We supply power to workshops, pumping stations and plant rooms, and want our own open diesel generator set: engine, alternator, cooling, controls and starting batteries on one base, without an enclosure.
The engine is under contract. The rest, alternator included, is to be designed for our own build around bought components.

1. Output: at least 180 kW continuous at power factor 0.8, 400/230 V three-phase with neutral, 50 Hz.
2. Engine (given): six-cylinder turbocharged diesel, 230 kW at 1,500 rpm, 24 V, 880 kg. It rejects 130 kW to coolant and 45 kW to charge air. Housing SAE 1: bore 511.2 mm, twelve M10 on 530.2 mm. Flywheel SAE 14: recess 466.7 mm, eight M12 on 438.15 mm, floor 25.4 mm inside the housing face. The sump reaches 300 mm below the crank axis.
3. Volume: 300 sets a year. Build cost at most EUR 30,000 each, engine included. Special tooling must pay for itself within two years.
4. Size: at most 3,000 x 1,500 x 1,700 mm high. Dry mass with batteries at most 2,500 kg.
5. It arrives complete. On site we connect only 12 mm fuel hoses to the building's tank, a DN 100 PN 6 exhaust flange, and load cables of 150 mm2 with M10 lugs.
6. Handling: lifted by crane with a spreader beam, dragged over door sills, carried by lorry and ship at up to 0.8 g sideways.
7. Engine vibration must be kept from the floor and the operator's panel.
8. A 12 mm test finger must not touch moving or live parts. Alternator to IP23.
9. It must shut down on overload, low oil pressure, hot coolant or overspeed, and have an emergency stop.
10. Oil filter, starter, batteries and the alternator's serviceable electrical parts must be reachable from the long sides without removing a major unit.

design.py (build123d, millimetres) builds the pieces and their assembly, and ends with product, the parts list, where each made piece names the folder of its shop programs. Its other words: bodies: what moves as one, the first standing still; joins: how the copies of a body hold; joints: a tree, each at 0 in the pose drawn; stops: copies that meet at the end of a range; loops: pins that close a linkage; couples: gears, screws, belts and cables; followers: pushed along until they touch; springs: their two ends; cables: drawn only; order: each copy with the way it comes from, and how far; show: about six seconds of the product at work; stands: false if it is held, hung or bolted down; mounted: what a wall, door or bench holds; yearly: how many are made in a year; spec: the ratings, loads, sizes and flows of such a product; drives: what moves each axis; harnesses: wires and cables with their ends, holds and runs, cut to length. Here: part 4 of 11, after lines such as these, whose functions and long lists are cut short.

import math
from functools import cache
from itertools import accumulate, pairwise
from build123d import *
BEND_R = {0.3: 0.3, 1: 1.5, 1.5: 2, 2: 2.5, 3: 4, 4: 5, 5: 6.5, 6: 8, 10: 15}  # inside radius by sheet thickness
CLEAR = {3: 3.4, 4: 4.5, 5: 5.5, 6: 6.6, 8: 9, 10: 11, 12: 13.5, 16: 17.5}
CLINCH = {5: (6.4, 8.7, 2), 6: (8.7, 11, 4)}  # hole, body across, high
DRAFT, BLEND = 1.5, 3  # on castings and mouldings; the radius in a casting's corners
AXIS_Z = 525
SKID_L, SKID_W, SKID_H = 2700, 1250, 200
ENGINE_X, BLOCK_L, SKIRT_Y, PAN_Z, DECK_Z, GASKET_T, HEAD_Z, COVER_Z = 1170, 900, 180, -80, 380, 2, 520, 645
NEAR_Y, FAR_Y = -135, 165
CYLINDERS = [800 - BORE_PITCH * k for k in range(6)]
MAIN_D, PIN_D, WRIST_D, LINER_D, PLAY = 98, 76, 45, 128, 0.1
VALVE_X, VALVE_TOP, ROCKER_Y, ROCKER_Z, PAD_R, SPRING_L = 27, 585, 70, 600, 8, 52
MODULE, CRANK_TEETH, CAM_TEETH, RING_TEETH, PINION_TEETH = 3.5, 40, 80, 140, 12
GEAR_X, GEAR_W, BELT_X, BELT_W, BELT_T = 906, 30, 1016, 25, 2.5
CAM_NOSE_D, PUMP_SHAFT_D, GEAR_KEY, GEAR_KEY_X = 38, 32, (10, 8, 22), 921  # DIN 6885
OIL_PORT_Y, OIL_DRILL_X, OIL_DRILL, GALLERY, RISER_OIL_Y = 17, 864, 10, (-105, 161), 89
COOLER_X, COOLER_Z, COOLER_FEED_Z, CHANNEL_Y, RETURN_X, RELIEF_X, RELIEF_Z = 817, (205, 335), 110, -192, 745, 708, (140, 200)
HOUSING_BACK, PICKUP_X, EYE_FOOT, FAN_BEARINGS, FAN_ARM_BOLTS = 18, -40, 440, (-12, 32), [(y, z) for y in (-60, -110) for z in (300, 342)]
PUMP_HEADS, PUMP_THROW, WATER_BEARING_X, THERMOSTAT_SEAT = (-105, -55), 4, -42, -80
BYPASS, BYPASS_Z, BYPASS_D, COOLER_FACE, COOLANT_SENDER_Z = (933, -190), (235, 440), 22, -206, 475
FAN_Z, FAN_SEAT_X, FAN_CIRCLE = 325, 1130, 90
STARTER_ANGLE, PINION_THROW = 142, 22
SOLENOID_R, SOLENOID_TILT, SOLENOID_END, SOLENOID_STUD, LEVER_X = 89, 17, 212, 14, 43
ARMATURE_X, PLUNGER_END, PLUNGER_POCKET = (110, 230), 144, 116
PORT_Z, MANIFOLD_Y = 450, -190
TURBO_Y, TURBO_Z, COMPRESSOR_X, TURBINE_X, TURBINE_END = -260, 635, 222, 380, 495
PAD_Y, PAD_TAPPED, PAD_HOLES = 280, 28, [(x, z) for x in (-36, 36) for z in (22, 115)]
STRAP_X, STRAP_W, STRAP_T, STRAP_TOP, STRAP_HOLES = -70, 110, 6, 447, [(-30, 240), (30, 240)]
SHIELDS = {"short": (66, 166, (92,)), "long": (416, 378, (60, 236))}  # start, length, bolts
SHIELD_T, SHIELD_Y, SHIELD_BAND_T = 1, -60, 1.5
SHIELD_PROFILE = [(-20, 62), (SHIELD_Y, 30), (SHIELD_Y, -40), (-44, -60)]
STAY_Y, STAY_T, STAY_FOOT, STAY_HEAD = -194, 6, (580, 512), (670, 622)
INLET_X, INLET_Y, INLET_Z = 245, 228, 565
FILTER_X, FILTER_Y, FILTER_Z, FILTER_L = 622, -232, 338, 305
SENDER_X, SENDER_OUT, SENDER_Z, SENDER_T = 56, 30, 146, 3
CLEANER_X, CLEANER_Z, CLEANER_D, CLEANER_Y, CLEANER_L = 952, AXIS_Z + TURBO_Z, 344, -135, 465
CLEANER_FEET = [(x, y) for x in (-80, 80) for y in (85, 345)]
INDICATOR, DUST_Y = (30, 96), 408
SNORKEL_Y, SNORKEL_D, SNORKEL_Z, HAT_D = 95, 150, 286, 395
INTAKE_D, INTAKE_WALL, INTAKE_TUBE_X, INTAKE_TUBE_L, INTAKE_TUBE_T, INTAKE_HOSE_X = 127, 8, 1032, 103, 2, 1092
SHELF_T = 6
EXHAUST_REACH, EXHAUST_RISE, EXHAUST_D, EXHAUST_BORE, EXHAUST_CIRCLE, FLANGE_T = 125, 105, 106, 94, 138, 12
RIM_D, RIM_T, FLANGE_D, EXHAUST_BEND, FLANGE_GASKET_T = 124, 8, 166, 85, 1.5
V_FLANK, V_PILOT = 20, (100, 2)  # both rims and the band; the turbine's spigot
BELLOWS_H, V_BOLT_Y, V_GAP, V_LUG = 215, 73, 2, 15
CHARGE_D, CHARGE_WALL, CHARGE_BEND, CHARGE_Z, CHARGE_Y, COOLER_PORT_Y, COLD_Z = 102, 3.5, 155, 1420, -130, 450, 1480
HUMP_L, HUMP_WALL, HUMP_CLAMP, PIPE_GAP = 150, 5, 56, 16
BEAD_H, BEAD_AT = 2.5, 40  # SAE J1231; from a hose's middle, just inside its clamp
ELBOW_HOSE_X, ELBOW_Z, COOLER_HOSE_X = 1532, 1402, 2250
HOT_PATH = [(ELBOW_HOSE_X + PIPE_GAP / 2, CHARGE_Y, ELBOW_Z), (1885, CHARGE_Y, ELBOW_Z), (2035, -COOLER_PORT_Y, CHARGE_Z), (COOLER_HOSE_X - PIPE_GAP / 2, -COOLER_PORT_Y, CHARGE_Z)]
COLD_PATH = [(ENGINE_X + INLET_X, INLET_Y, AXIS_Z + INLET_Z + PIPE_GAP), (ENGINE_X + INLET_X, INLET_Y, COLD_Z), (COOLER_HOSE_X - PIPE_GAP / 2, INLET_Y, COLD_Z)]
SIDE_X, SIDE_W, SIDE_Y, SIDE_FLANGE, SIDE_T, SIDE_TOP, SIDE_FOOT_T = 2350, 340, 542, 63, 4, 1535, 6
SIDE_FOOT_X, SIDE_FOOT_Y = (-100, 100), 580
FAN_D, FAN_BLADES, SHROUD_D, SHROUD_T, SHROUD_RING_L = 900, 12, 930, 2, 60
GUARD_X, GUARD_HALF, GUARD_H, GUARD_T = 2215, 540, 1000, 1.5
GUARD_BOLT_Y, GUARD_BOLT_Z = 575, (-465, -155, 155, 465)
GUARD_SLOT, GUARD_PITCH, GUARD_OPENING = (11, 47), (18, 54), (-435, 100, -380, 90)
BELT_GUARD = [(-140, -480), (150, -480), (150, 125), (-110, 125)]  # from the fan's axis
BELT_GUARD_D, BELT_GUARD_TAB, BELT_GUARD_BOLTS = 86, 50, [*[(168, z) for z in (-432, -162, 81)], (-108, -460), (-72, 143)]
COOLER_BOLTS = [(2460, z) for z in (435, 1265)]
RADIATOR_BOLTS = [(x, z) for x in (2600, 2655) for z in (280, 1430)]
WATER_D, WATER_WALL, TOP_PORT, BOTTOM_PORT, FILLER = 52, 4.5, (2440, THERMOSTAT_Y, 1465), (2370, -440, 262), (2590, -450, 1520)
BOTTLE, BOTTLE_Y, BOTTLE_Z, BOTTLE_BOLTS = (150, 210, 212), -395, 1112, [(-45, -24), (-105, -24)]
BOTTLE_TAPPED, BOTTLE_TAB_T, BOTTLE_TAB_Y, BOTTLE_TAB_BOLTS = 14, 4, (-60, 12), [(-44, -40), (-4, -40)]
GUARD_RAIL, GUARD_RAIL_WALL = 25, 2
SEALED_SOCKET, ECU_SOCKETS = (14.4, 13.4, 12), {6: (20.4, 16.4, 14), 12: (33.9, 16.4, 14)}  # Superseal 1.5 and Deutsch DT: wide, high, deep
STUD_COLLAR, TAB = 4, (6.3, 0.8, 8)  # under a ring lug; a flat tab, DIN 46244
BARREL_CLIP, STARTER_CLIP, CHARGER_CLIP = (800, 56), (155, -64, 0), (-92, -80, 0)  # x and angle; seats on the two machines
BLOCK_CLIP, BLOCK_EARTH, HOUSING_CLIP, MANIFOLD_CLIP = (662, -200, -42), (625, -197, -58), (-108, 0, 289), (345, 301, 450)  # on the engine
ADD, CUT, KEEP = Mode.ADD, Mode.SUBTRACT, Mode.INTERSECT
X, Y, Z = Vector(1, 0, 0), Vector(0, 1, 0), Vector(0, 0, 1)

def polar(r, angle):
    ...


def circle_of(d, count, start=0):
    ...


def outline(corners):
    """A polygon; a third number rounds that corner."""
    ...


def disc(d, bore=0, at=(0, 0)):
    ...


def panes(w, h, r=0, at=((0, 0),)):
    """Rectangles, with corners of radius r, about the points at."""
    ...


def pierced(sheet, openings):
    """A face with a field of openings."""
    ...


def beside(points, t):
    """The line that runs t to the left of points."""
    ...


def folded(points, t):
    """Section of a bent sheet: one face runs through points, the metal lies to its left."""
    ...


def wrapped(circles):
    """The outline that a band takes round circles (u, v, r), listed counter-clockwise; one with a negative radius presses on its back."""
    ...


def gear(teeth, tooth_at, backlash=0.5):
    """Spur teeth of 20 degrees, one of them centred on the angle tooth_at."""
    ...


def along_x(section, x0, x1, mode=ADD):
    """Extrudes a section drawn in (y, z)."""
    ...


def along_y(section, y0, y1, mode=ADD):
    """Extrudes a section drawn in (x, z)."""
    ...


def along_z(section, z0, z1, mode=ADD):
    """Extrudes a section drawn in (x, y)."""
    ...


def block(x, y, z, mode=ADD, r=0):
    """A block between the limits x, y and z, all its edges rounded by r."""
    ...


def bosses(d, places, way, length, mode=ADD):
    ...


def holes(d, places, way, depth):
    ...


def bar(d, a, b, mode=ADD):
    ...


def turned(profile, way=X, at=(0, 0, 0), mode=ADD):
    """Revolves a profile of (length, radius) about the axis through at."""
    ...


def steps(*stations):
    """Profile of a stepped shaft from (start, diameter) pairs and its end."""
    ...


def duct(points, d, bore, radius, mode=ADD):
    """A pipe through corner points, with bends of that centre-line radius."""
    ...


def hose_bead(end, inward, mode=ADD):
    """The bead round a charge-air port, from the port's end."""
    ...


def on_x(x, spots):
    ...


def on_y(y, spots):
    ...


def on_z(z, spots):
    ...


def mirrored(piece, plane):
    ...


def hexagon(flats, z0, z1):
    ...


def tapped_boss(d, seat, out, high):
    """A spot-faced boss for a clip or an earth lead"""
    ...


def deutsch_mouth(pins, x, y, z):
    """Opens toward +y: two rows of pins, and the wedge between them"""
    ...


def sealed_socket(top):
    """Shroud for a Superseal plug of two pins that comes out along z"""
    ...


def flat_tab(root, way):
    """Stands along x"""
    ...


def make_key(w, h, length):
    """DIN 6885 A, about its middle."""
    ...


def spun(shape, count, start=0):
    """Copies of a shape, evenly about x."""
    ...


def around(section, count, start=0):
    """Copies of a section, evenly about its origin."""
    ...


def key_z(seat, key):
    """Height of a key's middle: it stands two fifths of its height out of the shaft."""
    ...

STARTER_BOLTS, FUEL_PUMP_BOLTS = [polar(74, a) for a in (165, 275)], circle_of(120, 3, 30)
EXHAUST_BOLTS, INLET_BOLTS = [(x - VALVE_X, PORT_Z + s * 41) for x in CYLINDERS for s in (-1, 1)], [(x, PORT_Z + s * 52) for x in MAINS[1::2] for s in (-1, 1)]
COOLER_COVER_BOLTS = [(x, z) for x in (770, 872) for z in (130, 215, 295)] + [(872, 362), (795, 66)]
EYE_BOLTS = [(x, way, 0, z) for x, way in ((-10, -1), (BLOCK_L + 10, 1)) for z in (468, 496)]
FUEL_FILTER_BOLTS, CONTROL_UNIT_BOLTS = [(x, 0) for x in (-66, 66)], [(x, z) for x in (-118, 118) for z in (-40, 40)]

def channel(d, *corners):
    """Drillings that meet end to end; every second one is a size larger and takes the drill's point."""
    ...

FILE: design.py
@cache
def make_bypass_pipe():
    with BuildPart() as part:
        along_z(disc(BYPASS_D, BYPASS_D - 4), 0, BYPASS_Z[1] - BYPASS_Z[0])
    return part.part


@cache
def make_oil_cooler():
    """Cover over the plate cooler, with the filter's head, the relief valve's bore and their oil ways."""
    face, head_z = COOLER_FACE, FILTER_Z + 12
    with BuildPart() as part:
        along_y([(775, 52, 12), (850, 52, 12), (885, 100, 20), (885, 378, 10), (775, 378, 10)], face, -SKIRT_Y)
        along_y([(692, 60, 10), (780, 60), (780, 372), (692, 372, 10)], face + 5, -SKIRT_Y)
        bosses(22, on_y(face, COOLER_COVER_BOLTS), Y, 20)
        for x, z0, z1 in ((RELIEF_X, 120, 225), (RETURN_X, 85, 305)):
            turned([(z0, 0), (z0, 13, 6), (z1, 13, 6), (z1, 0)], Z, (x, CHANNEL_Y - 3, 0))
        block((790, 860), (face - 3, face + 2), (268, 274))
        turned([(-2, 10), (-2, 20), (4, 20, 2), (4, 10)], -Y, (830, face, 320))
        block((FILTER_X - 52, 790), (FILTER_Y - 48, -SKIRT_Y), (FILTER_Z, FILTER_Z + 24), r=6)
        bar(22, (RETURN_X, FILTER_Y, head_z - 4), (RETURN_X, CHANNEL_Y - 2, 296))
        for x in (FILTER_X - 25, FILTER_X + 25, 715, 765):
            turned(steps((22, 26), (38, 18), 46), Z, (x, FILTER_Y, FILTER_Z))
        bosses(24, [(FILTER_X, FILTER_Y, FILTER_Z)], -Z, 16)
        channel(OIL_DRILL, (OIL_DRILL_X, -SKIRT_Y, COOLER_FEED_Z), (OIL_DRILL_X, CHANNEL_Y, COOLER_FEED_Z), (COOLER_X + 15, CHANNEL_Y, COOLER_FEED_Z), (COOLER_X, CHANNEL_Y, COOLER_Z[0]), (COOLER_X, -SKIRT_Y, COOLER_Z[0]))
        channel(OIL_DRILL, (COOLER_X, -SKIRT_Y, COOLER_Z[1]), (COOLER_X, CHANNEL_Y, COOLER_Z[1]), (780, CHANNEL_Y, head_z), (FILTER_X, CHANNEL_Y - 6, head_z), (FILTER_X, CHANNEL_Y - 6, FILTER_Z))
        channel(OIL_DRILL, (FILTER_X - 52, FILTER_Y, head_z), (RETURN_X, FILTER_Y, head_z), (RETURN_X, CHANNEL_Y, 296), (RETURN_X, CHANNEL_Y, GALLERY[1]), (RETURN_X, -SKIRT_Y, GALLERY[1]))
        holes(14, [(FILTER_X, FILTER_Y, head_z)], -Z, 30)
        channel(8, (RETURN_X, CHANNEL_Y, RELIEF_Z[1] + 6), (RELIEF_X, CHANNEL_Y, RELIEF_Z[1] + 6), (RELIEF_X, CHANNEL_Y, RELIEF_Z[1] - 2))
        holes(14, [(RELIEF_X, CHANNEL_Y, RELIEF_Z[0] - 6)], Z, RELIEF_Z[1] - RELIEF_Z[0] + 6)
        holes(8, [(RELIEF_X, -SKIRT_Y, RELIEF_Z[0])], -Y, 10)
        holes(CLEAR[10], on_y(face, COOLER_COVER_BOLTS), Y, -SKIRT_Y - face)
    return part.part


@cache
def make_cooler_plates():
    """Five hollow plates in the water jacket, between two headers; from the cover's face"""
    headers = on_y(0, [(0, z) for z in COOLER_Z])
    with BuildPart() as part:
        for d, inset, mode in ((20, 0, ADD), (OIL_DRILL, 0.6, CUT)):
            bosses(d, headers, Y, 48 - inset, mode)
            for y in range(6, 48, 9):
                along_y(panes(54 - 2 * inset, COOLER_Z[1] - COOLER_Z[0] + 32 - 2 * inset, 12, [(0, sum(COOLER_Z) / 2)]), y + inset, y + 6 - inset, mode)
    return part.part


@cache
def make_relief_plunger():
    """Fluted; opens at 4 bar; from its seat"""
    with BuildPart() as part:
        turned(steps((0, 14 - PLAY), 16), -Z)
        holes(5, on_z(0, circle_of(15, 3)), -Z, 16)
    return part.part


@cache
def make_oil_filter():
    """Spin-on can with its tapped plate, from its seat."""
    with BuildPart() as part:
        turned([(0, 43), (0, 47), (12, 47), (14, 45), (FILTER_L, 45, 12), (FILTER_L, 0), (FILTER_L - 1, 0), (FILTER_L - 1, 44, 11), (12, 44), (12, 12), (6, 12), (6, 43)], -Z)
        holes(8, on_z(-6, circle_of(68, 8)), -Z, 6)
    return part.part


@cache
def make_filter_element(length):
    """Pleated paper between end caps: the upper one seals on the filter's head, the lower one is closed; from its top"""
    outside, bore = 56, 24
    pleats = [polar(outside / 2 - (outside - bore) / 3 * (k % 2), 7.5 * k) for k in range(48)]
    with BuildPart() as part:
        along_z(pleats, -length, 0)
        for z in (0, 2 - length):
            along_z(disc(outside + 1), z - 2, z)
        holes(bore, [(0, 0, 0)], -Z, length - 2)
    return part.part


SOLENOID_Y, SOLENOID_Z = polar(SOLENOID_R, 90 + SOLENOID_TILT)
START_TAB, LAMP_TAB = (SOLENOID_END - 8, SOLENOID_Y - 4, SOLENOID_Z + 50), (-150, -20, 20)  # on the solenoid and on the charger
TO_SOLENOID = Rot(0, 0, SOLENOID_TILT)
LEVER_ARM = math.hypot(SOLENOID_R / 2, PINION_THROW / 2)
LEVER_PIVOT, LEVER_AXIS = Vector(LEVER_X, SOLENOID_Y / 2, SOLENOID_Z / 2), Vector(0, *polar(1, SOLENOID_TILT))
LEVER_LEAN = math.degrees(math.atan2(PINION_THROW, SOLENOID_R))


@cache
def make_starter():
    """24 V pre-engaged starter: nose, shift housing, yoke with four pole shoes, and end cap; from its flange."""
    with BuildPart() as part:
        turned([(-58, 0), (-58, 44), (0, 44), (0, 64), (12, 64), (14, 52), (70, 52), (74, 57), (270, 57), (272, 55), (312, 55, 10), (312, 0)])
        for y, z in STARTER_BOLTS:
            along_x(wrapped([(0, 0, 56), (y, z, 14)]), 0, 12)
        along_x(wrapped([(0, 0, 46), (SOLENOID_Y, SOLENOID_Z, 35)]), 14, 78)
        bosses(10, [(312, -20, -20)], X, 22)
        turned(steps((-58, 24 + PLAY), (-48, 34), (-48 + PINION_THROW + 6, 24 + PLAY), (-12, 66), (74, 14 + PLAY), (82, 100), (300, 14 + PLAY), 309), mode=CUT)
        along_x(around(panes(16, 22, at=[(43.5, 0)]), 4), *ARMATURE_X)
        along_x(TO_SOLENOID * panes(44, SOLENOID_R + 14, at=[(0, SOLENOID_R / 2 + 7)]), 19, 74, CUT)
        holes(13, [(74, SOLENOID_Y, SOLENOID_Z)], X, 4)
        bosses(8, [LEVER_PIVOT - LEVER_AXIS * 24], LEVER_AXIS, 48)
        holes(CLEAR[12], on_x(0, STARTER_BOLTS), X, 12)
        bosses(18, [(312, -20, -20)], X, STUD_COLLAR)
        tapped_boss(6, STARTER_CLIP, -Y, 9)
    return part.part


@cache
def make_starter_field():
    """One of four series coils, round its pole shoe"""
    with BuildPart() as part:
        along_z(panes(ARMATURE_X[1] - ARMATURE_X[0] + 20, 38, 10, [(sum(ARMATURE_X) / 2, 0)]), 37, 46)
        block(ARMATURE_X, (-11, 11), (37, 46), CUT)
    return part.part


@cache
def make_starter_armature():
    """Splined shaft, slotted core with its bars, and commutator"""
    start, end = ARMATURE_X
    with BuildPart() as part:
        turned([(20, 0), (20, 7), (82.2, 7), (82.2, 11), (start - 14, 11), (start - 14, 30, 6), (start, 30), (start, 35), (end, 35), (end, 30), (end + 16, 30, 6), (end + 16, 22), (286, 22), (286, 11), (299.8, 11), (299.8, 7), (308, 7), (308, 0)])
        along_x(around(panes(6, 3, at=[(34, 0)]), 19), start, end, CUT)
        along_x(around(panes(4, 3.2, at=[(7, 0)]), 6), 20, 70, CUT)
    return part.part


@cache
def make_starter_brush():
    """In its holder, between the commutator and the yoke"""
    with BuildPart() as part:
        block((258, 280), (-6, 6), (20, 52))
        along_x(disc(100, 44 + PLAY), 258, 280, KEEP)
    return part.part


@cache
def make_solenoid():
    """With the start relay on top and two terminal studs, from the starter's flange."""
    at = (0, SOLENOID_Y, SOLENOID_Z)
    with BuildPart() as part:
        turned([(78, 0), (78, 31), (SOLENOID_END - 22, 31), (SOLENOID_END - 22, 28), (SOLENOID_END, 28, 4), (SOLENOID_END, 0)], at=at)
        turned([(105, 0), (105, 22, 4), (SOLENOID_END - 8, 22, 4), (SOLENOID_END - 8, 0)], at=(0, SOLENOID_Y - 4, SOLENOID_Z + 50))
        block((80, 110), (SOLENOID_Y - 18, SOLENOID_Y + 10), (SOLENOID_Z + 22, SOLENOID_Z + 66), r=3)
        bosses(10, [(SOLENOID_END, SOLENOID_Y, SOLENOID_Z + s * SOLENOID_STUD) for s in (-1, 1)], X, 22)
        turned(steps((78, 30 + PLAY), (86, 54), (PLUNGER_END + PINION_THROW, 6 + PLAY), (174, 44), 180 + PINION_THROW), at=at, mode=CUT)
        bosses(18, [(SOLENOID_END, SOLENOID_Y, SOLENOID_Z + s * SOLENOID_STUD) for s in (-1, 1)], X, STUD_COLLAR)
        flat_tab(START_TAB, 1)
    return part.part


@cache
def make_solenoid_coil():
    """Pull-in and hold-in windings"""
    with BuildPart() as part:
        along_x(disc(54, 30 + PLAY), 86, PLUNGER_END + PINION_THROW)
    return part.part


@cache
def make_solenoid_plunger():
    """Link to the lever, core, and the disc that bridges the studs at the end of the stroke"""
    pin = LEVER_X - PINION_THROW / 2
    with BuildPart() as part:
        turned([(pin - 11, 0), (pin - 11, 11), (pin - 8, 11), (pin - 8, 4), (pin + 8, 4), (pin + 8, 11), (pin + 11, 11), (pin + 11, 6), (78, 6), (78, 15), (PLUNGER_END, 15), (PLUNGER_END, 10), (PLUNGER_POCKET, 10),
                (PLUNGER_POCKET, 3), (177, 3), (177, 19), (180, 19), (180, 0)])
    return part.part


@cache
def make_shift_lever():
    """Forked at both ends, about its pivot"""
    with BuildPart() as part:
        for reach, inner, outer in ((LEVER_ARM, 4.5, 10), (-LEVER_ARM, 13.5, 20)):
            for side in (-1, 1):
                along_y(wrapped([(0, 0, 5), (0, reach, 3)]), *sorted((side * inner, side * outer)))
                bosses(16 - PLAY, [(0, side * inner, reach)], Y * side, outer - inner)
        bosses(16, [(0, -21.8, 0)], Y, 43.6)
        holes(8 + PLAY, [(0, -22, 0)], Y, 44)
    return part.part


@cache
def make_starter_pinion():
    """With its overrunning clutch and shift collar, on the armature's splines; from the starter's flange, at rest"""
    groove = LEVER_X + PINION_THROW / 2
    with BuildPart() as part:
        along_x(gear(PINION_TEETH, STARTER_ANGLE + 180, 1.2), -88, -62)
        turned(steps((-63, 24), (-48 + PINION_THROW, 33), (-42 + PINION_THROW, 24), (12, 58), (34, 26), (groove - 12, 38), (groove - 8, 26), (groove + 8, 38), groove + 12))
        holes(14 + PLAY, [(18, 0, 0)], X, groove)
        along_x(around(panes(3, 3, at=[(6.7, 0)]), 6), 44, groove + 12)
    return part.part


SHIELD_BOLTS = [start + x for start, _, bolts in SHIELDS.values() for x in bolts]
RISER_Y, RISER_Z, TURBO_FLANGE = -196, 515, (68, 96, 9)
TURBO_BOLTS = [(TURBINE_X + x, RISER_Y + y) for x in (-25, 25) for y in (-38, 38)]


@cache
def make_exhaust_manifold():
    ports = [(x - VALVE_X, NEAR_Y, PORT_Z) for x in CYLINDERS]
    with BuildPart() as part:
        turned([(25, 0), (25, 40, 22), (820, 40, 22), (820, 0)], at=(0, MANIFOLD_Y, PORT_Z))
        bosses(54, ports, -Y, NEAR_Y - MANIFOLD_Y)
        along_y(panes(62, 104, 16, [(x, z) for x, _, z in ports]), NEAR_Y - 12, NEAR_Y)
        along_z(panes(60, 54, 12, [(TURBINE_X, RISER_Y)]), PORT_Z, RISER_Z - 10)
        along_z(panes(*TURBO_FLANGE, [(TURBINE_X, RISER_Y)]), RISER_Z - 12, RISER_Z)
        bosses(20, [(x, MANIFOLD_Y + SHIELD_Y + SHIELD_T, PORT_Z) for x in SHIELD_BOLTS], Y, 25)
        along_y(wrapped([(STAY_FOOT[0], PORT_Z + 20, 18), (*STAY_FOOT, 15)]), STAY_Y, STAY_Y + 20)
        turned([(33, 0), (33, 32, 15), (812, 32, 15), (812, 0)], at=(0, MANIFOLD_Y, PORT_Z), mode=CUT)
        holes(36, ports, -Y, NEAR_Y - MANIFOLD_Y)
        holes(42, [(TURBINE_X, RISER_Y, RISER_Z)], -Z, RISER_Z - PORT_Z)
        holes(8, [(x, MANIFOLD_Y + SHIELD_Y + SHIELD_T, PORT_Z) for x in SHIELD_BOLTS], Y, 18)
        holes(10, [(STAY_FOOT[0], STAY_Y, STAY_FOOT[1])], Y, 20)
        holes(CLEAR[10], on_y(NEAR_Y, EXHAUST_BOLTS), -Y, 12)
        holes(8, on_z(RISER_Z, TURBO_BOLTS), -Z, 12)
    return part.part


@cache
def make_inlet_manifold():
    with BuildPart() as part:
        block((125, BLOCK_L - 2), (FAR_Y - 20, FAR_Y + 122), (408, 492), r=16)
        along_y(panes(24, 36, 11, [(x, z - math.copysign(6, z - PORT_Z)) for x, z in INLET_BOLTS]), FAR_Y, FAR_Y + 12)
        bosses(CHARGE_D, [(INLET_X, INLET_Y, 480)], Z, INLET_Z - 480)
        hose_bead((INLET_X, INLET_Y, INLET_Z), -Z)
        block((130, BLOCK_L - 7), (FAR_Y - 20, FAR_Y + 117), (413, 487), CUT, 11)
        block((0, BLOCK_L), (0, FAR_Y), (400, 500), CUT)
        holes(CHARGE_D - 10, [(INLET_X, INLET_Y, 470)], Z, INLET_Z)
        holes(CLEAR[8], on_y(FAR_Y, INLET_BOLTS), Y, 12)
        tapped_boss(10, MANIFOLD_CLIP, Y, 16)
    return part.part


@cache
def make_fuel_pump():
    """Common-rail pump with its feed pump and two pumping heads, from the gear case"""
    with BuildPart() as part:
        turned([(-175, 0), (-175, 34), (-135, 34), (-135, 55, 8), (-38, 55), (-36, 44), (-16, 44), (-16, 72), (0, 72), (0, 0)])
        for x in PUMP_HEADS:
            turned(steps((0, 44), (72, 30), (85, 18), 95), Y, (x, 0, 0))
        holes(PUMP_SHAFT_D + PLAY, [(0, 0, 0)], -X, 124)
        holes(56, [(x - 11, 0, 0) for x in PUMP_HEADS], X, 22)
        holes(10 + PLAY, [(x, 0, 0) for x in PUMP_HEADS], Y, 78)
        holes(3, [(x, 0, 0) for x in PUMP_HEADS], Y, 95)
        holes(CLEAR[8], on_x(0, FUEL_PUMP_BOLTS), -X, 16)
    return part.part


@cache
def make_fuel_pump_shaft():
    """With two eccentrics"""
    with BuildPart() as part:
        turned(steps((-123.8, PUMP_SHAFT_D), GEAR_X + GEAR_W - BLOCK_L))
        bosses(44, [(x - 10, 0, s * PUMP_THROW) for x, s in zip(PUMP_HEADS, (-1, 1))], X, 20)
        add(Pos(GEAR_KEY_X - BLOCK_L, 0, key_z(PUMP_SHAFT_D, GEAR_KEY)) * make_key(*GEAR_KEY), mode=CUT)
    return part.part


@cache
def make_pump_plunger():
    """With its foot, from the face that rides on the eccentric"""
    with BuildPart() as part:
        turned(steps((0, 10), 48), Y)
        block((-8, 8), (0, 1), (-5.5, 5.5))
    return part.part


@cache
def make_fuel_filter():
    """Head, can and water bowl, from its seat on the block"""
    with BuildPart() as part:
        along_z([(-50, 12), (50, 12), (50, 115, 12), (-50, 115, 12)], -15, 15)
        along_y(panes(156, 36, 4), 0, 12)
        turned([(14, 0), (14, 45), (190, 45, 8), (190, 36), (235, 34, 10), (235, 8), (247, 8), (247, 0)], -Z, (0, 68, 0))
        turned([(15, 0), (15, 44), (189, 44, 7), (189, 33), (232, 31, 8), (232, 0)], -Z, (0, 68, 0), CUT)
        channel(8, (-50, 85, 0), (-34, 85, 0), (-34, 85, -15))
        channel(8, (50, 85, 0), (0, 68, 0), (0, 68, -15))
        holes(CLEAR[8], on_y(-1, FUEL_FILTER_BOLTS), Y, 14)
    return part.part


@cache
def make_engine_control_unit():
    """Finned, with a socket for the set's harness and one for the engine's"""
    with BuildPart() as part:
        block((-110, 110), (0, 38), (-60, 60), r=5)
        along_y(panes(260, 104, 8), 0, 12)
        along_y(panes(70, 26, 4, [(-50, -25), (50, -25)]), 36, 58)
        along_y(panes(3, 46, at=[(x, 28) for x in range(-96, 97, 12)]), 36, 46)
        holes(CLEAR[8], on_y(0, CONTROL_UNIT_BOLTS), Y, 12)
        for x, pins in zip((-50, 50), ECU_SOCKETS):
            deutsch_mouth(pins, x, 58, -25)
    return part.part


@cache
def make_sensor(probe):
    """Screwed-in sender, from its seat."""
    with BuildPart() as part:
        hexagon(22, 0, 10)
        turned(steps((-probe, 12), (10, 26), 38), Z)
        sealed_socket(52)
    return part.part


@cache
def make_pressure_sender():
    """Can with a socket on top and a hose nipple below, from its seat on the bracket."""
    with BuildPart() as part:
        hexagon(19, 0, 8)
        turned([(-30, 0), (-30, 4), (-18, 4), (-18, 6), (8, 6), (8, 22), (12, 23), (40, 22, 5), (40, 0)], Z)
        sealed_socket(52)
    return part.part


@cache
def make_sender_bracket():
    """Angle under a bolt of the rear foot; from the foot's face, at the height of the crank."""
    bolt = PAD_HOLES[-1]
    with BuildPart() as part:
        along_x(folded([(0, bolt[1] - 20), (0, SENDER_Z), (-SENDER_OUT - 24, SENDER_Z)], SENDER_T), bolt[0] - 22, SENDER_X + 40)
        holes(CLEAR[16], on_y(0, [bolt]), -Y, SENDER_T)
        holes(CLEAR[12], [(SENDER_X, -SENDER_OUT, SENDER_Z)], -Z, SENDER_T)
    return part.part


@cache
def make_lifting_eye():
    with BuildPart() as part:
        along_x([(-35, 0), (35, 0), (35, 230, 30), (-35, 230, 30)], 0, 10)
        holes(38, [(0, 0, 195)], X, 10)
        holes(CLEAR[12], [(0, 0, z - EYE_FOOT) for *_, z in EYE_BOLTS[:2]], X, 10)
    return part.part


# ---------------------------------------------------------------- turbocharger, about its shaft, x as on the engine
SCROLL_R = 72
TURBO_CENTRE = (COMPRESSOR_X + 54, TURBINE_X - 38)
TURBO_BUSHES = (TURBO_CENTRE[0] + 14, TURBO_CENTRE[1] - 16)
DISCHARGE = Vector(COMPRESSOR_X, SCROLL_R, 0)
CHARGE_KNEE = Vector(COMPRESSOR_X, CHARGE_Y - TURBO_Y, ELBOW_Z - AXIS_Z - TURBO_Z)
DISCHARGE_WAY, DISCHARGE_L, COMPRESSOR_MOUTH = (CHARGE_KNEE - DISCHARGE).normalized(), 105, 144


@cache
def make_compressor_housing():
    x = COMPRESSOR_X
    with BuildPart() as part:
        turned([(COMPRESSOR_MOUTH, 0), (COMPRESSOR_MOUTH, CHARGE_D / 2), (x + 20, CHARGE_D / 2), (x + 20, 92), (x + 54, 92, 4), (x + 54, 0)])
        turned(panes(72, 74, 33, [(x, SCROLL_R)]))
        bosses(62, [DISCHARGE + DISCHARGE_WAY * 4], DISCHARGE_WAY, DISCHARGE_L - 4)
        bosses(16, on_x(x + 24, circle_of(186, 6, 20)), X, 36)
        turned(panes(58, 60, 14, [(x, SCROLL_R - 3)]), mode=CUT)
        turned([(COMPRESSOR_MOUTH, 0), (COMPRESSOR_MOUTH, 46), (x - 35, 33), (x + 22, 33), (x + 38, 48), (x + 20, 76), (x + 22, 84), (x + 46, 80), (x + 46, 20), (x + 54, 20), (x + 54, 0)], mode=CUT)
        holes(48, [DISCHARGE + DISCHARGE_WAY * 8], DISCHARGE_WAY, DISCHARGE_L)
    return part.part


@cache
def make_turbo_centre():
    """Bearing housing: oil comes in above, goes to both bushes and drains below."""
    start, end = TURBO_CENTRE
    middle = (start + end) / 2
    with BuildPart() as part:
        turned([(start - 8, 0), (start - 8, 20), (start, 20), (start, 60), (start + 8, 60), (start + 12, 36), (end - 12, 36), (end - 8, 58), (end, 58), (end, 0)])
        bosses(26, [(middle, 0, -52)], Z, 104)
        turned(steps((start - 8, 15), (start - 5, 18), (start - 3, 15), (TURBO_BUSHES[0] - 7, 22), (TURBO_BUSHES[0] + 7, 30), (TURBO_BUSHES[1] - 7, 22), (TURBO_BUSHES[1] + 7, 15), (end - 5, 18), (end - 3, 15), end), mode=CUT)
        holes(6, [(middle, 0, 52)], -Z, 26)
        for x in TURBO_BUSHES:
            channel(4, (middle, 0, 29), (x, 0, 11))
        holes(16, [(middle, 0, 0)], -Z, 52)
    return part.part


@cache
def make_turbo_shield():
    """Keeps the gas from the bearing housing"""
    end = TURBO_CENTRE[1]
    with BuildPart() as part:
        turned([(end, 45), (end, 46), (end + 19, 46, 4), (end + 19, 21), (end + 18, 21), (end + 18, 45, 3)])
    return part.part


@cache
def make_turbine_housing():
    x, foot = TURBINE_X, Vector(TURBINE_X, RISER_Y - TURBO_Y, RISER_Z - TURBO_Z)
    with BuildPart() as part:
        turned([(x - 38, 0), (x - 38, 62), (x + 45, 62), (x + 50, 56), (TURBINE_END - 45, 56), (TURBINE_END - 45, 68, 3), (TURBINE_END - 31, 68, 3), (TURBINE_END - 31, EXHAUST_D / 2), (TURBINE_END - RIM_T, EXHAUST_D / 2),
                (TURBINE_END - v_flank(RIM_D), RIM_D / 2), (TURBINE_END, RIM_D / 2), (TURBINE_END, V_PILOT[0] / 2 - PLAY), (TURBINE_END + V_PILOT[1], V_PILOT[0] / 2 - PLAY), (TURBINE_END + V_PILOT[1], 0)])
        turned(panes(70, 72, 32, [(x, 66)]))
        along_z(panes(52, 52, 8, [(x, foot.Y)]), foot.Z, -18)
        along_z(panes(*TURBO_FLANGE, [(x, foot.Y)]), foot.Z, foot.Z + 13)
        turned(panes(50, 52, 16, [(x, 66)]), mode=CUT)
        turned([(x - 38, 0), (x - 38, 46), (x - 12, 46), (x - 12, 56), (x + 5, 56), (x + 22, 33), (x + 45, 33), (TURBINE_END + V_PILOT[1], EXHAUST_BORE / 2), (TURBINE_END + V_PILOT[1], 0)], mode=CUT)
        along_z(panes(36, 36, 5, [(x, foot.Y)]), foot.Z, -22, CUT)
        holes(CLEAR[8], [(u, v - TURBO_Y, foot.Z) for u, v in TURBO_BOLTS], Z, 13)
    return part.part

@cache
def make_turbo_rotor():
    """Compressor wheel, shaft and turbine wheel"""
    cold, hot = COMPRESSOR_X + 45.8, TURBINE_X - 37.8
    with BuildPart() as part:
        turned([(cold - 48, 0), (cold - 48, 8), (cold - 12, 14, 20), (cold - 2, 45), (cold, 45), (cold, 7), (hot, 7), (hot, 20), (hot + 22, 20), (hot + 22, 42), (hot + 24, 42), (hot + 36, 14, 12), (hot + 70, 9), (hot + 70, 0)])
        for count, edge in ((8, [(cold - 44, 5), (cold - 44, 31), (cold - 22, 31), (cold - 8, 44), (cold - 1, 44), (cold - 1, 5)]), (11, [(hot + 23, 5), (hot + 23, 41), (hot + 42, 41), (hot + 56, 31), (hot + 68, 31), (hot + 68, 5)])):
            add(spun(Solid.extrude(Plane.XZ.offset(-0.6) * outline(edge).face(), Y * -1.2), count))
    return part.part


@cache
def make_discharge_elbow():
    """Widens from the compressor to the charge pipe."""
    start, wide = DISCHARGE + DISCHARGE_WAY * DISCHARGE_L, 80
    with BuildPart() as part:
        turned([(0, 26), (0, 40, 2), (14, 40, 2), (14, 33), (wide, CHARGE_D / 2), (wide, CHARGE_D / 2 - 5)], DISCHARGE_WAY, start)
        duct([start + DISCHARGE_WAY * wide, CHARGE_KNEE, (ELBOW_HOSE_X - PIPE_GAP / 2 - ENGINE_X, CHARGE_KNEE.Y, CHARGE_KNEE.Z)], CHARGE_D, CHARGE_D - 10, 56)
        hose_bead((ELBOW_HOSE_X - PIPE_GAP / 2 - ENGINE_X, CHARGE_KNEE.Y, CHARGE_KNEE.Z), -X)
    return part.part


# ---------------------------------------------------------------- intake and exhaust
SHELF_Z = AXIS_Z + STRAP_TOP + SHELF_T
EXHAUST_HOLES = circle_of(EXHAUST_CIRCLE, 4, 45)
EXHAUST_PATH = [(0, 0, 0), (EXHAUST_REACH, 0, 0), (EXHAUST_REACH, 0, EXHAUST_RISE)]
STAY_HEAD_LOCAL = (STAY_HEAD[0] - TURBINE_END, STAY_Y - TURBO_Y, STAY_HEAD[1] - TURBO_Z)


@cache
def make_cleaner_strap():
    """Bridges the flywheel housing; from the crank's axis."""
    far = [(PAD_Y + STRAP_T, 220), (PAD_Y + STRAP_T, 292), (100, STRAP_TOP)]
    with BuildPart() as part:
        along_x(folded(far + [(-y, z) for y, z in far[::-1]], STRAP_T), -STRAP_W / 2, STRAP_W / 2)
        holes(CLEAR[10], on_y(-PAD_Y - STRAP_T, STRAP_HOLES), Y, 2 * (PAD_Y + STRAP_T))
    return part.part


@cache
def make_cleaner_shelf():
    """From its top face, under the cleaner's outlet end."""
    reach = ENGINE_X + STRAP_X + STRAP_W / 2 - CLEANER_X
    with BuildPart() as part:
        along_y(folded([(reach, 0), (-125, 0), (-125, -45)], SHELF_T), 45, 375)
        holes(CLEAR[8], on_z(0, CLEANER_FEET), -Z, SHELF_T)
    return part.part


@cache
def make_air_cleaner():
    """Drum with two banded feet, the outlet in its end and the inlet on top; from the outlet end."""
    r, base = CLEANER_D / 2, SHELF_Z - CLEANER_Z
    with BuildPart() as part:
        turned([(-42, 0), (-42, INTAKE_D / 2), (0, INTAKE_D / 2), (8, r, 22), (CLEANER_L - 45, r), (CLEANER_L - 45, r + 5), (CLEANER_L, r + 5, 15), (CLEANER_L, 0)], Y)
        bosses(SNORKEL_D, [(0, SNORKEL_Y, 100)], Z, SNORKEL_Z - 100)
        for y in {y for _, y in CLEANER_FEET}:
            along_y([(-100, base), (100, base), (100, base + 22), (118, -122), (-118, -122), (-100, base + 22)], y - 15, y + 15)
        bosses(40, [(0, DUST_Y, -100)], -Z, r - 76)
        bosses(18, [(INDICATOR[0], 0, INDICATOR[1])], Y, 12)
        for y in {y for _, y in CLEANER_FEET}:
            along_y(disc(CLEANER_D + 4), y - 14, y + 14)
        add([Rot(0, a, 0) * Solid.make_box(16, 62, 10, Plane((-8, CLEANER_L - 85, r - 1))) for a in (0, 120, 240)])  # the cover's clips
        turned([(-42, 0), (-42, INTAKE_D / 2 - 2), (2, INTAKE_D / 2 - 2), (10, r - 2, 20), (CLEANER_L - 2, r - 2, 13), (CLEANER_L - 2, 0)], Y, mode=CUT)
        holes(SNORKEL_D - 4, [(0, SNORKEL_Y, 100)], Z, SNORKEL_Z)
        holes(8, on_z(base, CLEANER_FEET), Z, 18)
        holes(36, [(0, DUST_Y, -100)], -Z, r)
    return part.part


@cache
def make_air_element():
    """Pleated paper between end caps"""
    with BuildPart() as part:
        turned([(3, 66), (6, 100), (12, 100), (12, 135), (CLEANER_L - 2, 135), (CLEANER_L - 2, 0), (CLEANER_L - 14, 0), (CLEANER_L - 14, 88), (24, 88), (24, 66)], Y)
    return part.part


@cache
def make_restriction_indicator():
    """Shows when the element is clogged; from its seat."""
    with BuildPart() as part:
        hexagon(14, 0, 8)
        turned([(8, 0), (8, 8), (14, 15), (50, 15, 3), (50, 7), (55, 7), (55, 0)], Z)
    return part.part


@cache
def make_dust_valve():
    """Rubber beak under the drum"""
    with BuildPart() as part:
        along_z(disc(46), -62, 0)
        for side in (-1, 1):
            along_x([(side * 24, -22), (side * 2.5, -63), (side * 24, -63)], -24, 24, CUT)
        holes(40, [(0, 0, 0)], -Z, 18)
    return part.part


@cache
def make_rain_hat():
    """Dome in three steps over the inlet, on three webs; from the top of the inlet."""
    r = HAT_D / 2
    skin = [(-20, r), (0, r), (4, r - 9), (18, r - 10), (22, r - 22), (33, r - 25), (38, r - 40), (58, r - 95), (70, 0)]
    with BuildPart() as part:
        turned([skin[0], *[(*corner, 3) for corner in skin[1:-2]], (*skin[-2], 120), skin[-1], (68, 0), (56, r - 95.5, 118), *beside(skin, -2)[-3::-1]], Z)
        along_z(disc(SNORKEL_D + 6, SNORKEL_D), -30, 0)
        along_z(around(panes(2.4, 20, at=[(SNORKEL_D / 2 + 1.5, 0)]), 3), -5, 60)
    return part.part


@cache
def make_intake_elbow():
    """Moulded rubber, from the cleaner's end."""
    drop = TURBO_Y - CLEANER_Y
    with BuildPart() as part:
        duct([(0, -6, 0), (0, drop, 0), (INTAKE_TUBE_X + 28 - CLEANER_X, drop, 0)], INTAKE_D + 2 * INTAKE_WALL, INTAKE_D, 78)
    return part.part


@cache
def make_intake_tube():
    with BuildPart() as part:
        along_x(disc(INTAKE_D, INTAKE_D - 2 * INTAKE_TUBE_T), 0, INTAKE_TUBE_L)
    return part.part


@cache
def make_intake_hose():
    """Rubber reducer."""
    length, wide, narrow = ENGINE_X + COMPRESSOR_MOUTH + 38 - INTAKE_HOSE_X, INTAKE_D / 2, CHARGE_D / 2
    bore = [(0, wide), (95, wide), (185, narrow), (length, narrow)]
    with BuildPart() as part:
        turned(bore + [(x, r + INTAKE_WALL) for x, r in bore[::-1]])
    return part.part


@cache
def make_hump_hose():
    """Silicone coupling with two humps, about z from its middle; it stretches over a bead at each end."""
    r = CHARGE_D / 2
    with BuildPart() as part:
        along_z(disc(CHARGE_D + 2 * HUMP_WALL), -HUMP_L / 2, HUMP_L / 2)
        for z in (-17, 17):
            turned(disc(26, at=(z, r)), Z)
        holes(CHARGE_D, [(0, 0, -HUMP_L / 2)], Z, HUMP_L)
        for way in (Z, -Z):
            hose_bead(way * PIPE_GAP / 2, way, CUT)
    return part.part


def from_start(path):
    return [Vector(p) - Vector(path[0]) for p in path]


def v_flank(d):
    """How thick a rim is at that diameter."""
    return RIM_T - (d - EXHAUST_D) / 2 * math.tan(math.radians(V_FLANK))


@cache
def make_hot_pipe():
    with BuildPart() as part:
        duct(from_start(HOT_PATH), CHARGE_D, CHARGE_D - 2 * CHARGE_WALL, CHARGE_BEND)
    return part.part


@cache
def make_cold_pipe():
    with BuildPart() as part:
        duct(from_start(COLD_PATH), CHARGE_D, CHARGE_D - 2 * CHARGE_WALL, CHARGE_BEND)
    return part.part


@cache
def make_hose_bead():
    """Wire ring, welded round a charge pipe's end: the hose's clamp can't pass it"""
    with BuildPart() as part:
        turned(disc(BEAD_H, at=(0, (CHARGE_D + BEAD_H) / 2)), Z)
    return part.part


def elbow_body():
    """The elbow's outside: pipe, rim, flange, and a web with the stay's boss."""
    lug_x, lug_y, lug_z = STAY_HEAD_LOCAL
    duct(EXHAUST_PATH, EXHAUST_D, 0, EXHAUST_BEND)
    with BuildPart(mode=Mode.PRIVATE) as web:
        extrude(Plane.XZ * wrapped([(lug_x - 55, lug_z + 35, 22), (lug_x, lug_z, 20)]), 5, both=True, taper=3)
        fillet(web.edges().group_by(Axis.Y)[0] + web.edges().group_by(Axis.Y)[-1], 1.5)
    add(web.part)
    fillet(edges(Select.NEW), BLEND)
    turned([(0, 0), (0, RIM_D / 2), (v_flank(RIM_D), RIM_D / 2), (RIM_T, EXHAUST_D / 2), (RIM_T, 0)])
    turned([(0, 0), (0, FLANGE_D / 2), (FLANGE_T - 2, FLANGE_D / 2 - 0.5, 2), (FLANGE_T + 1, EXHAUST_D / 2 + 0.5, 4), (FLANGE_T + 7, EXHAUST_D / 2 - 0.5), (FLANGE_T + 7, 0)], -Z, EXHAUST_PATH[-1])
    turned([(0, 0), (0, 18.5), (5, 18.4), (5, 15, 3), (lug_y - STAY_T, 13), (lug_y - STAY_T, 0)], Y, (lug_x, 0, lug_z))


@cache
def make_exhaust_elbow():
    """Casting, parted in the plane of its bend; from the turbine's outlet."""
    lug_x, lug_y, lug_z = STAY_HEAD_LOCAL
    with BuildPart() as part:
        elbow_body()
        duct(EXHAUST_PATH, EXHAUST_BORE, 0, EXHAUST_BEND, CUT)
        holes(V_PILOT[0], [(0, 0, 0)], X, V_PILOT[1] + 0.5)
        holes(10, [(EXHAUST_REACH + x, y, EXHAUST_RISE) for x, y in EXHAUST_HOLES], -Z, FLANGE_T + 2)
        holes(10, [(lug_x, lug_y - STAY_T, lug_z)], -Y, 24)
        turned([(24, 0), (24, 4.25), (29, 4.25), (31.5, 0)], -Y, (lug_x, lug_y - STAY_T, lug_z), CUT)
    return part.part


@cache
def make_exhaust_gasket():
    with BuildPart() as part:
        along_z(disc(FLANGE_D - 2, EXHAUST_BORE + 8), 0, FLANGE_GASKET_T)
        holes(CLEAR[10], on_z(0, EXHAUST_HOLES), Z, FLANGE_GASKET_T)
    return part.part


@cache
def make_exhaust_stay():
    """From its lower bolt."""
    head = (STAY_HEAD[0] - STAY_FOOT[0], STAY_HEAD[1] - STAY_FOOT[1])
    with BuildPart() as part:
        along_y(wrapped([(0, 0, 18), (*head, 18)]), -STAY_T, 0)
        holes(CLEAR[10], on_y(0, [(0, 0), head]), -Y, STAY_T)
    return part.part


@cache
def make_v_band():
    """Upper half of the two-piece clamp: it bears on the rims' flanks alone, and so wedges their faces together."""
    mouth, root = 112, RIM_D + 3
    groove = [(11, 0), (11, mouth / 2), (v_flank(mouth), mouth / 2), (v_flank(root), root / 2)]
    with BuildPart() as part:
        along_x(disc(root + 5), -11, 11)
        along_z(panes(14, 2 * V_BOLT_Y + 18, 2), 0, V_LUG)
        turned(groove + [(-x, r) for x, r in groove[::-1]], mode=CUT)
        block((-12, 12), (-90, 90), (-70, V_GAP / 2), CUT)
        holes(CLEAR[6], [(0, -V_BOLT_Y, 0), (0, V_BOLT_Y, 0)], Z, V_LUG)
    return part.part


@cache
def make_bellows():
    """Thirteen folds between two flanges; the upper one is DN 100, PN 6."""
    neck, crest, first, pitch, folds, ply = 54, 68, 48, 10.5, 13, 1
    outside = [(FLANGE_T, neck)]
    inside = [(0, neck - 2), (first - 2, neck - 2)]
    for z in (first + k * pitch for k in range(folds)):
        outside += [(z, neck), (z + 0.5, crest, 2.7), (z + 6.5, crest, 2.7), (z + 7, neck)]
        inside += [(z + ply, neck - 2), (z + ply + 1, crest - 3), (z + 6 - ply, crest - 3), (z + 7 - ply, neck - 2)]
    with BuildPart() as part:
        turned([(0, FLANGE_D / 2), (FLANGE_T, FLANGE_D / 2), *outside, (BELLOWS_H - 14, neck), (BELLOWS_H - 14, 103), (BELLOWS_H, 103), (BELLOWS_H, neck - 2), *inside[:1:-1], inside[0]], Z)
        holes(CLEAR[10], on_z(0, EXHAUST_HOLES), Z, FLANGE_T)
        holes(18, on_z(BELLOWS_H, circle_of(170, 4, 45)), -Z, 14)
    return part.part


@cache
def make_heat_shield(kind):
    """Perforated sheet, from its rear end on the manifold's axis."""
    _, length, bolts = SHIELDS[kind]
    field = [(x, z) for x in range(10, length - 6, 11) for z in range(-30, 25, 10) if all(math.hypot(x - b, z) > 15 for b in bolts)]
    with BuildPart() as part:
        along_x(folded(SHIELD_PROFILE, SHIELD_T), 0, length)
        holes(4, on_y(SHIELD_Y, field), Y, SHIELD_T)
        holes(CLEAR[8], [(x, SHIELD_Y, 0) for x in bolts], Y, SHIELD_T)
    return part.part


@cache
def make_shield_band():
    """Stiffens the long shield, from its bolt on the manifold's axis."""
    with BuildPart() as part:
        along_x(folded(beside(SHIELD_PROFILE, -SHIELD_BAND_T), SHIELD_BAND_T), -16, 16)
        holes(CLEAR[8], [(0, SHIELD_Y, 0)], -Y, SHIELD_BAND_T)
    return part.part


# ---------------------------------------------------------------- radiator
FAN_AXIS_Z = AXIS_Z + FAN_Z
SIDE_MID, SIDE_Z = SIDE_X + SIDE_W / 2, SKID_H + SIDE_FOOT_T
GUARD_BOLTS = [(s * GUARD_BOLT_Y, z) for s in (-1, 1) for z in GUARD_BOLT_Z]
GUARD_D = SIDE_X - SHROUD_T - GUARD_X
SHROUD_HALF = SIDE_Y + SIDE_FLANGE - 2
CORE_TOP, TANK_TOP = 1320, 1400


@cache
def make_radiator_side():
    """Channel that opens toward the cabinet's side; from the middle of its foot, on the web's inner face."""
    half, height, bolt_y = SIDE_W / 2, SIDE_TOP - SIDE_Z, SIDE_Y - GUARD_BOLT_Y
    flange_bolts = [(bolt_y, FAN_AXIS_Z + z - SIDE_Z) for z in GUARD_BOLT_Z]
    with BuildPart() as part:
        along_z(folded([(half, -SIDE_FLANGE), (half, 0), (-half, 0), (-half, -SIDE_FLANGE)], SIDE_T), 0, height)
        holes(CLEAR[8], on_x(-half, flange_bolts), X, SIDE_W)
        holes(22, [(-half, bolt_y - 3, height - 28)], X, SIDE_W)  # sling holes
        holes(CLEAR[10], [(x - SIDE_MID, 0, z - SIDE_Z) for x, z in COOLER_BOLTS + RADIATOR_BOLTS], -Y, SIDE_T)
    return part.part


@cache
def make_radiator_far_side():
    return mirrored(make_radiator_side(), Plane.XZ)


@cache
def make_radiator_foot():
    with BuildPart() as part:
        along_z(panes(SIDE_W + 10, 84, 4), 0, SIDE_FOOT_T)
        holes(CLEAR[12], [(x, 0, 0) for x in SIDE_FOOT_X], Z, SIDE_FOOT_T)
    return part.part


def tank(x, y, z, ends):
    """A closed header with walls of 3 and thick ends."""
    along_y(panes(x[1] - x[0], z[1] - z[0], 10, [(sum(x) / 2, sum(z) / 2)]), *y)
    along_y(panes(x[1] - x[0] - 6, z[1] - z[0] - 6, 7, [(sum(x) / 2, sum(z) / 2)]), y[0] + ends, y[1] - ends, CUT)


def matrix(x, z, tube, pitch, count):
    spots = [(sum(x) / 2, pitch * (k - (count - 1) / 2)) for k in range(count)]
    along_z(panes(x[1] - x[0], tube, at=spots), z[0] - 1, z[1] + 1)
    along_z(panes(x[1] - x[0] - 1, tube - 1, at=spots), z[0] - 4, z[1] + 4, CUT)


@cache
def make_charge_cooler():
    """Two passes: down on the cabinet's side, up on the far side; x from the side channels' rear face."""
    port = COOLER_HOSE_X + PIPE_GAP / 2 - SIDE_X
    with BuildPart() as part:
        for side, (_, y, z) in ((-1, HOT_PATH[-1]), (1, COLD_PATH[-1])):
            tank((2, 140), sorted((side, side * SIDE_Y)), (CORE_TOP, TANK_TOP), 4)
            block((2, 140), (y - 86, y + 86), (CORE_TOP + 12, z + 62), r=8)
            block((5, 137), (y - 83, y + 83), (CORE_TOP + 6, z + 59), CUT, 5)
            block((30, 135), (side * (SIDE_Y - 4), side * SIDE_Y), (385, CORE_TOP))
            bosses(26, [(x - SIDE_X, side * SIDE_Y, v) for x, v in COOLER_BOLTS], Y * -side, 20)
            bosses(CHARGE_D, [(port, y, z)], X, 4 - port)
            hose_bead((port, y, z), X)
            holes(CHARGE_D - 8, [(port, y, z)], X, 8 - port)
            holes(10, [(x - SIDE_X, side * SIDE_Y, v) for x, v in COOLER_BOLTS], Y * -side, 18)
        tank((25, 140), (-SIDE_Y, SIDE_Y), (312, 385), 4)
        matrix((40, 125), (385, CORE_TOP), 10, 21, 50)
    return part.part


@cache
def make_radiator_core():
    """Down-flow core with both headers; x from the side channels' rear face"""
    filler, (x, y, z) = (FILLER[0] - SIDE_X, FILLER[1], TANK_TOP - 3), TOP_PORT
    inlet = [(x - SIDE_X, y, z), (240, y, z), (240, y, TANK_TOP - 3)]
    outlet = (BOTTOM_PORT[0] - SIDE_X, *BOTTOM_PORT[1:])
    with BuildPart() as part:
        for heights in ((CORE_TOP, TANK_TOP), (222, 330)):
            tank((160, 325), (-SIDE_Y, SIDE_Y), heights, 22)
        for side in (-1, 1):
            block((170, 315), (side * (SIDE_Y - 3), side * SIDE_Y), (330, CORE_TOP))
            block((232, 322), (side * (SIDE_Y - 20), side * SIDE_Y), (TANK_TOP - 10, TANK_TOP + 48))
            holes(10, [(u - SIDE_X, side * SIDE_Y, v) for u, v in RADIATOR_BOLTS], Y * -side, 18)
        matrix((175, 310), (330, CORE_TOP), 4, 16, 65)
        duct(inlet, WATER_D, 0, 45)
        duct(inlet, WATER_D - 6, 0, 45, CUT)
        bosses(WATER_D, [outlet], X, 162 - outlet[0])
        holes(WATER_D - 6, [outlet], X, 166 - outlet[0])
        bosses(56, [filler], Z, FILLER[2] - filler[2])
        bosses(8, [(filler[0] - 20, FILLER[1], FILLER[2] - 17)], -X, 28)
        holes(46, [filler], Z, FILLER[2] - filler[2])
    return part.part


@cache
def make_radiator_cap():
    """0.7 bar, from the top of the filler."""
    with BuildPart() as part:
        turned([(-8, 28), (-8, 32), (6, 32, 4), (6, 0), (-20, 0), (-20, 20), (0, 20), (0, 28)], Z)
        along_z(panes(22, 84, 8), 1, 5)
    return part.part


@cache
def make_shroud():
    with BuildPart() as part:
        along_x(panes(2 * SHROUD_HALF, GUARD_H), -SHROUD_T, 0)
        holes(SHROUD_D, [(0, 0, 0)], -X, SHROUD_T)
        holes(CLEAR[8], on_x(0, GUARD_BOLTS), -X, SHROUD_T)
    return part.part


@cache
def make_shroud_ring():
    with BuildPart() as part:
        along_x(disc(SHROUD_D + 2 * SHROUD_T, SHROUD_D), 0, SHROUD_RING_L)
    return part.part


def slot_field(columns, rows, keep=lambda u, v: True):
    spots = [(GUARD_PITCH[0] * (i - (columns - 1) / 2), GUARD_PITCH[1] * (k - (rows - 1) / 2)) for i in range(columns) for k in range(rows)]
    return panes(*GUARD_SLOT, at=[p for p in spots if keep(*p)])


BOTTLE_TAB = [(BOTTLE_Y + y, BOTTLE_Z + z - FAN_AXIS_Z) for y, z in BOTTLE_TAB_BOLTS]


@cache
def make_guard_face():
    """Slotted panel, open where the belt drive stands; from the fan's axis."""
    y0, y1, z0, z1 = GUARD_OPENING

    def free(y, z):
        return not (y0 - 22 < y < y1 + 22 and z0 - 35 < z < z1 + 75) and all(abs(y - u) > 22 or abs(z - v) > 38 for u, v in BOTTLE_TAB + BELT_GUARD_BOLTS)

    opening = outline([(y0, z0 + 70), (y0 + 50, z0), (y1, z0, 20), (y1, z1, 20), (y0 + 90, z1, 20), (y0, z1 - 25)])
    with BuildPart() as part:
        along_x(pierced(panes(2 * GUARD_HALF, GUARD_H), [slot_field(57, 18, free), opening, *[disc(CLEAR[6], at=p) for p in BOTTLE_TAB],
                                                         *[disc(CLINCH[6][0], at=p) for p in BELT_GUARD_BOLTS]]), -GUARD_T, 0)
    return part.part


@cache
def make_guard_side():
    """From its rear edge, at the fan's height."""
    with BuildPart() as part:
        along_z(folded([(0, 0), (GUARD_D - GUARD_T, 0), (GUARD_D - GUARD_T, GUARD_HALF - SHROUD_HALF)], GUARD_T), -GUARD_H / 2, GUARD_H / 2)
        along_y(Pos(GUARD_D / 2, 0) * slot_field(5, 18), 0, GUARD_T, CUT)
        holes(CLEAR[8], [(GUARD_D, GUARD_HALF - GUARD_BOLT_Y, z) for z in GUARD_BOLT_Z], -X, GUARD_T)
    return part.part


@cache
def make_guard_lid():
    with BuildPart() as part:
        block((0, GUARD_D), (GUARD_T - GUARD_HALF, GUARD_HALF - GUARD_T), (-GUARD_T / 2, GUARD_T / 2))
    return part.part


@cache
def make_guard_rail():
    """Square tube behind the guard's face: below and above its opening, and where the bottle hangs; the holes vent the other two"""
    half, bore = GUARD_HALF - GUARD_T, GUARD_RAIL - 2 * GUARD_RAIL_WALL
    with BuildPart() as part:
        along_y(panes(GUARD_RAIL, GUARD_RAIL, 2 * GUARD_RAIL_WALL), -half, half)
        along_y(panes(bore, bore, GUARD_RAIL_WALL), -half, half, CUT)
        holes(CLEAR[6], [(-GUARD_RAIL / 2, y, 0) for y, _ in BOTTLE_TAB], X, GUARD_RAIL)
    return part.part


@cache
def make_belt_guard():
    """Hood round the far side of belt, damper and fan pulley; from the guard's face on the fan's axis"""
    (_, low), (wall, _), (_, high), _ = BELT_GUARD
    root = BEND_R[GUARD_T] + GUARD_T
    with BuildPart() as part:
        along_x(folded(BELT_GUARD, GUARD_T), -BELT_GUARD_D, -root)
        along_z(folded([(-12, wall - GUARD_T), (0, wall - GUARD_T), (0, wall + 32)], GUARD_T), low + 12, high - 12)
        for (y, _), z in zip(BELT_GUARD_BOLTS[-2:], (low, high - GUARD_T)):
            along_y(folded([(-12, z), (0, z), (0, z + 32)], GUARD_T), y - BELT_GUARD_TAB / 2, y + BELT_GUARD_TAB / 2)
        along_y(Pos(-BELT_GUARD_D / 2 - 4, (low + high) / 2) * slot_field(3, 10), wall - GUARD_T, wall, CUT)
        holes(CLEAR[6], on_x(0, BELT_GUARD_BOLTS), -X, GUARD_T)
    return part.part
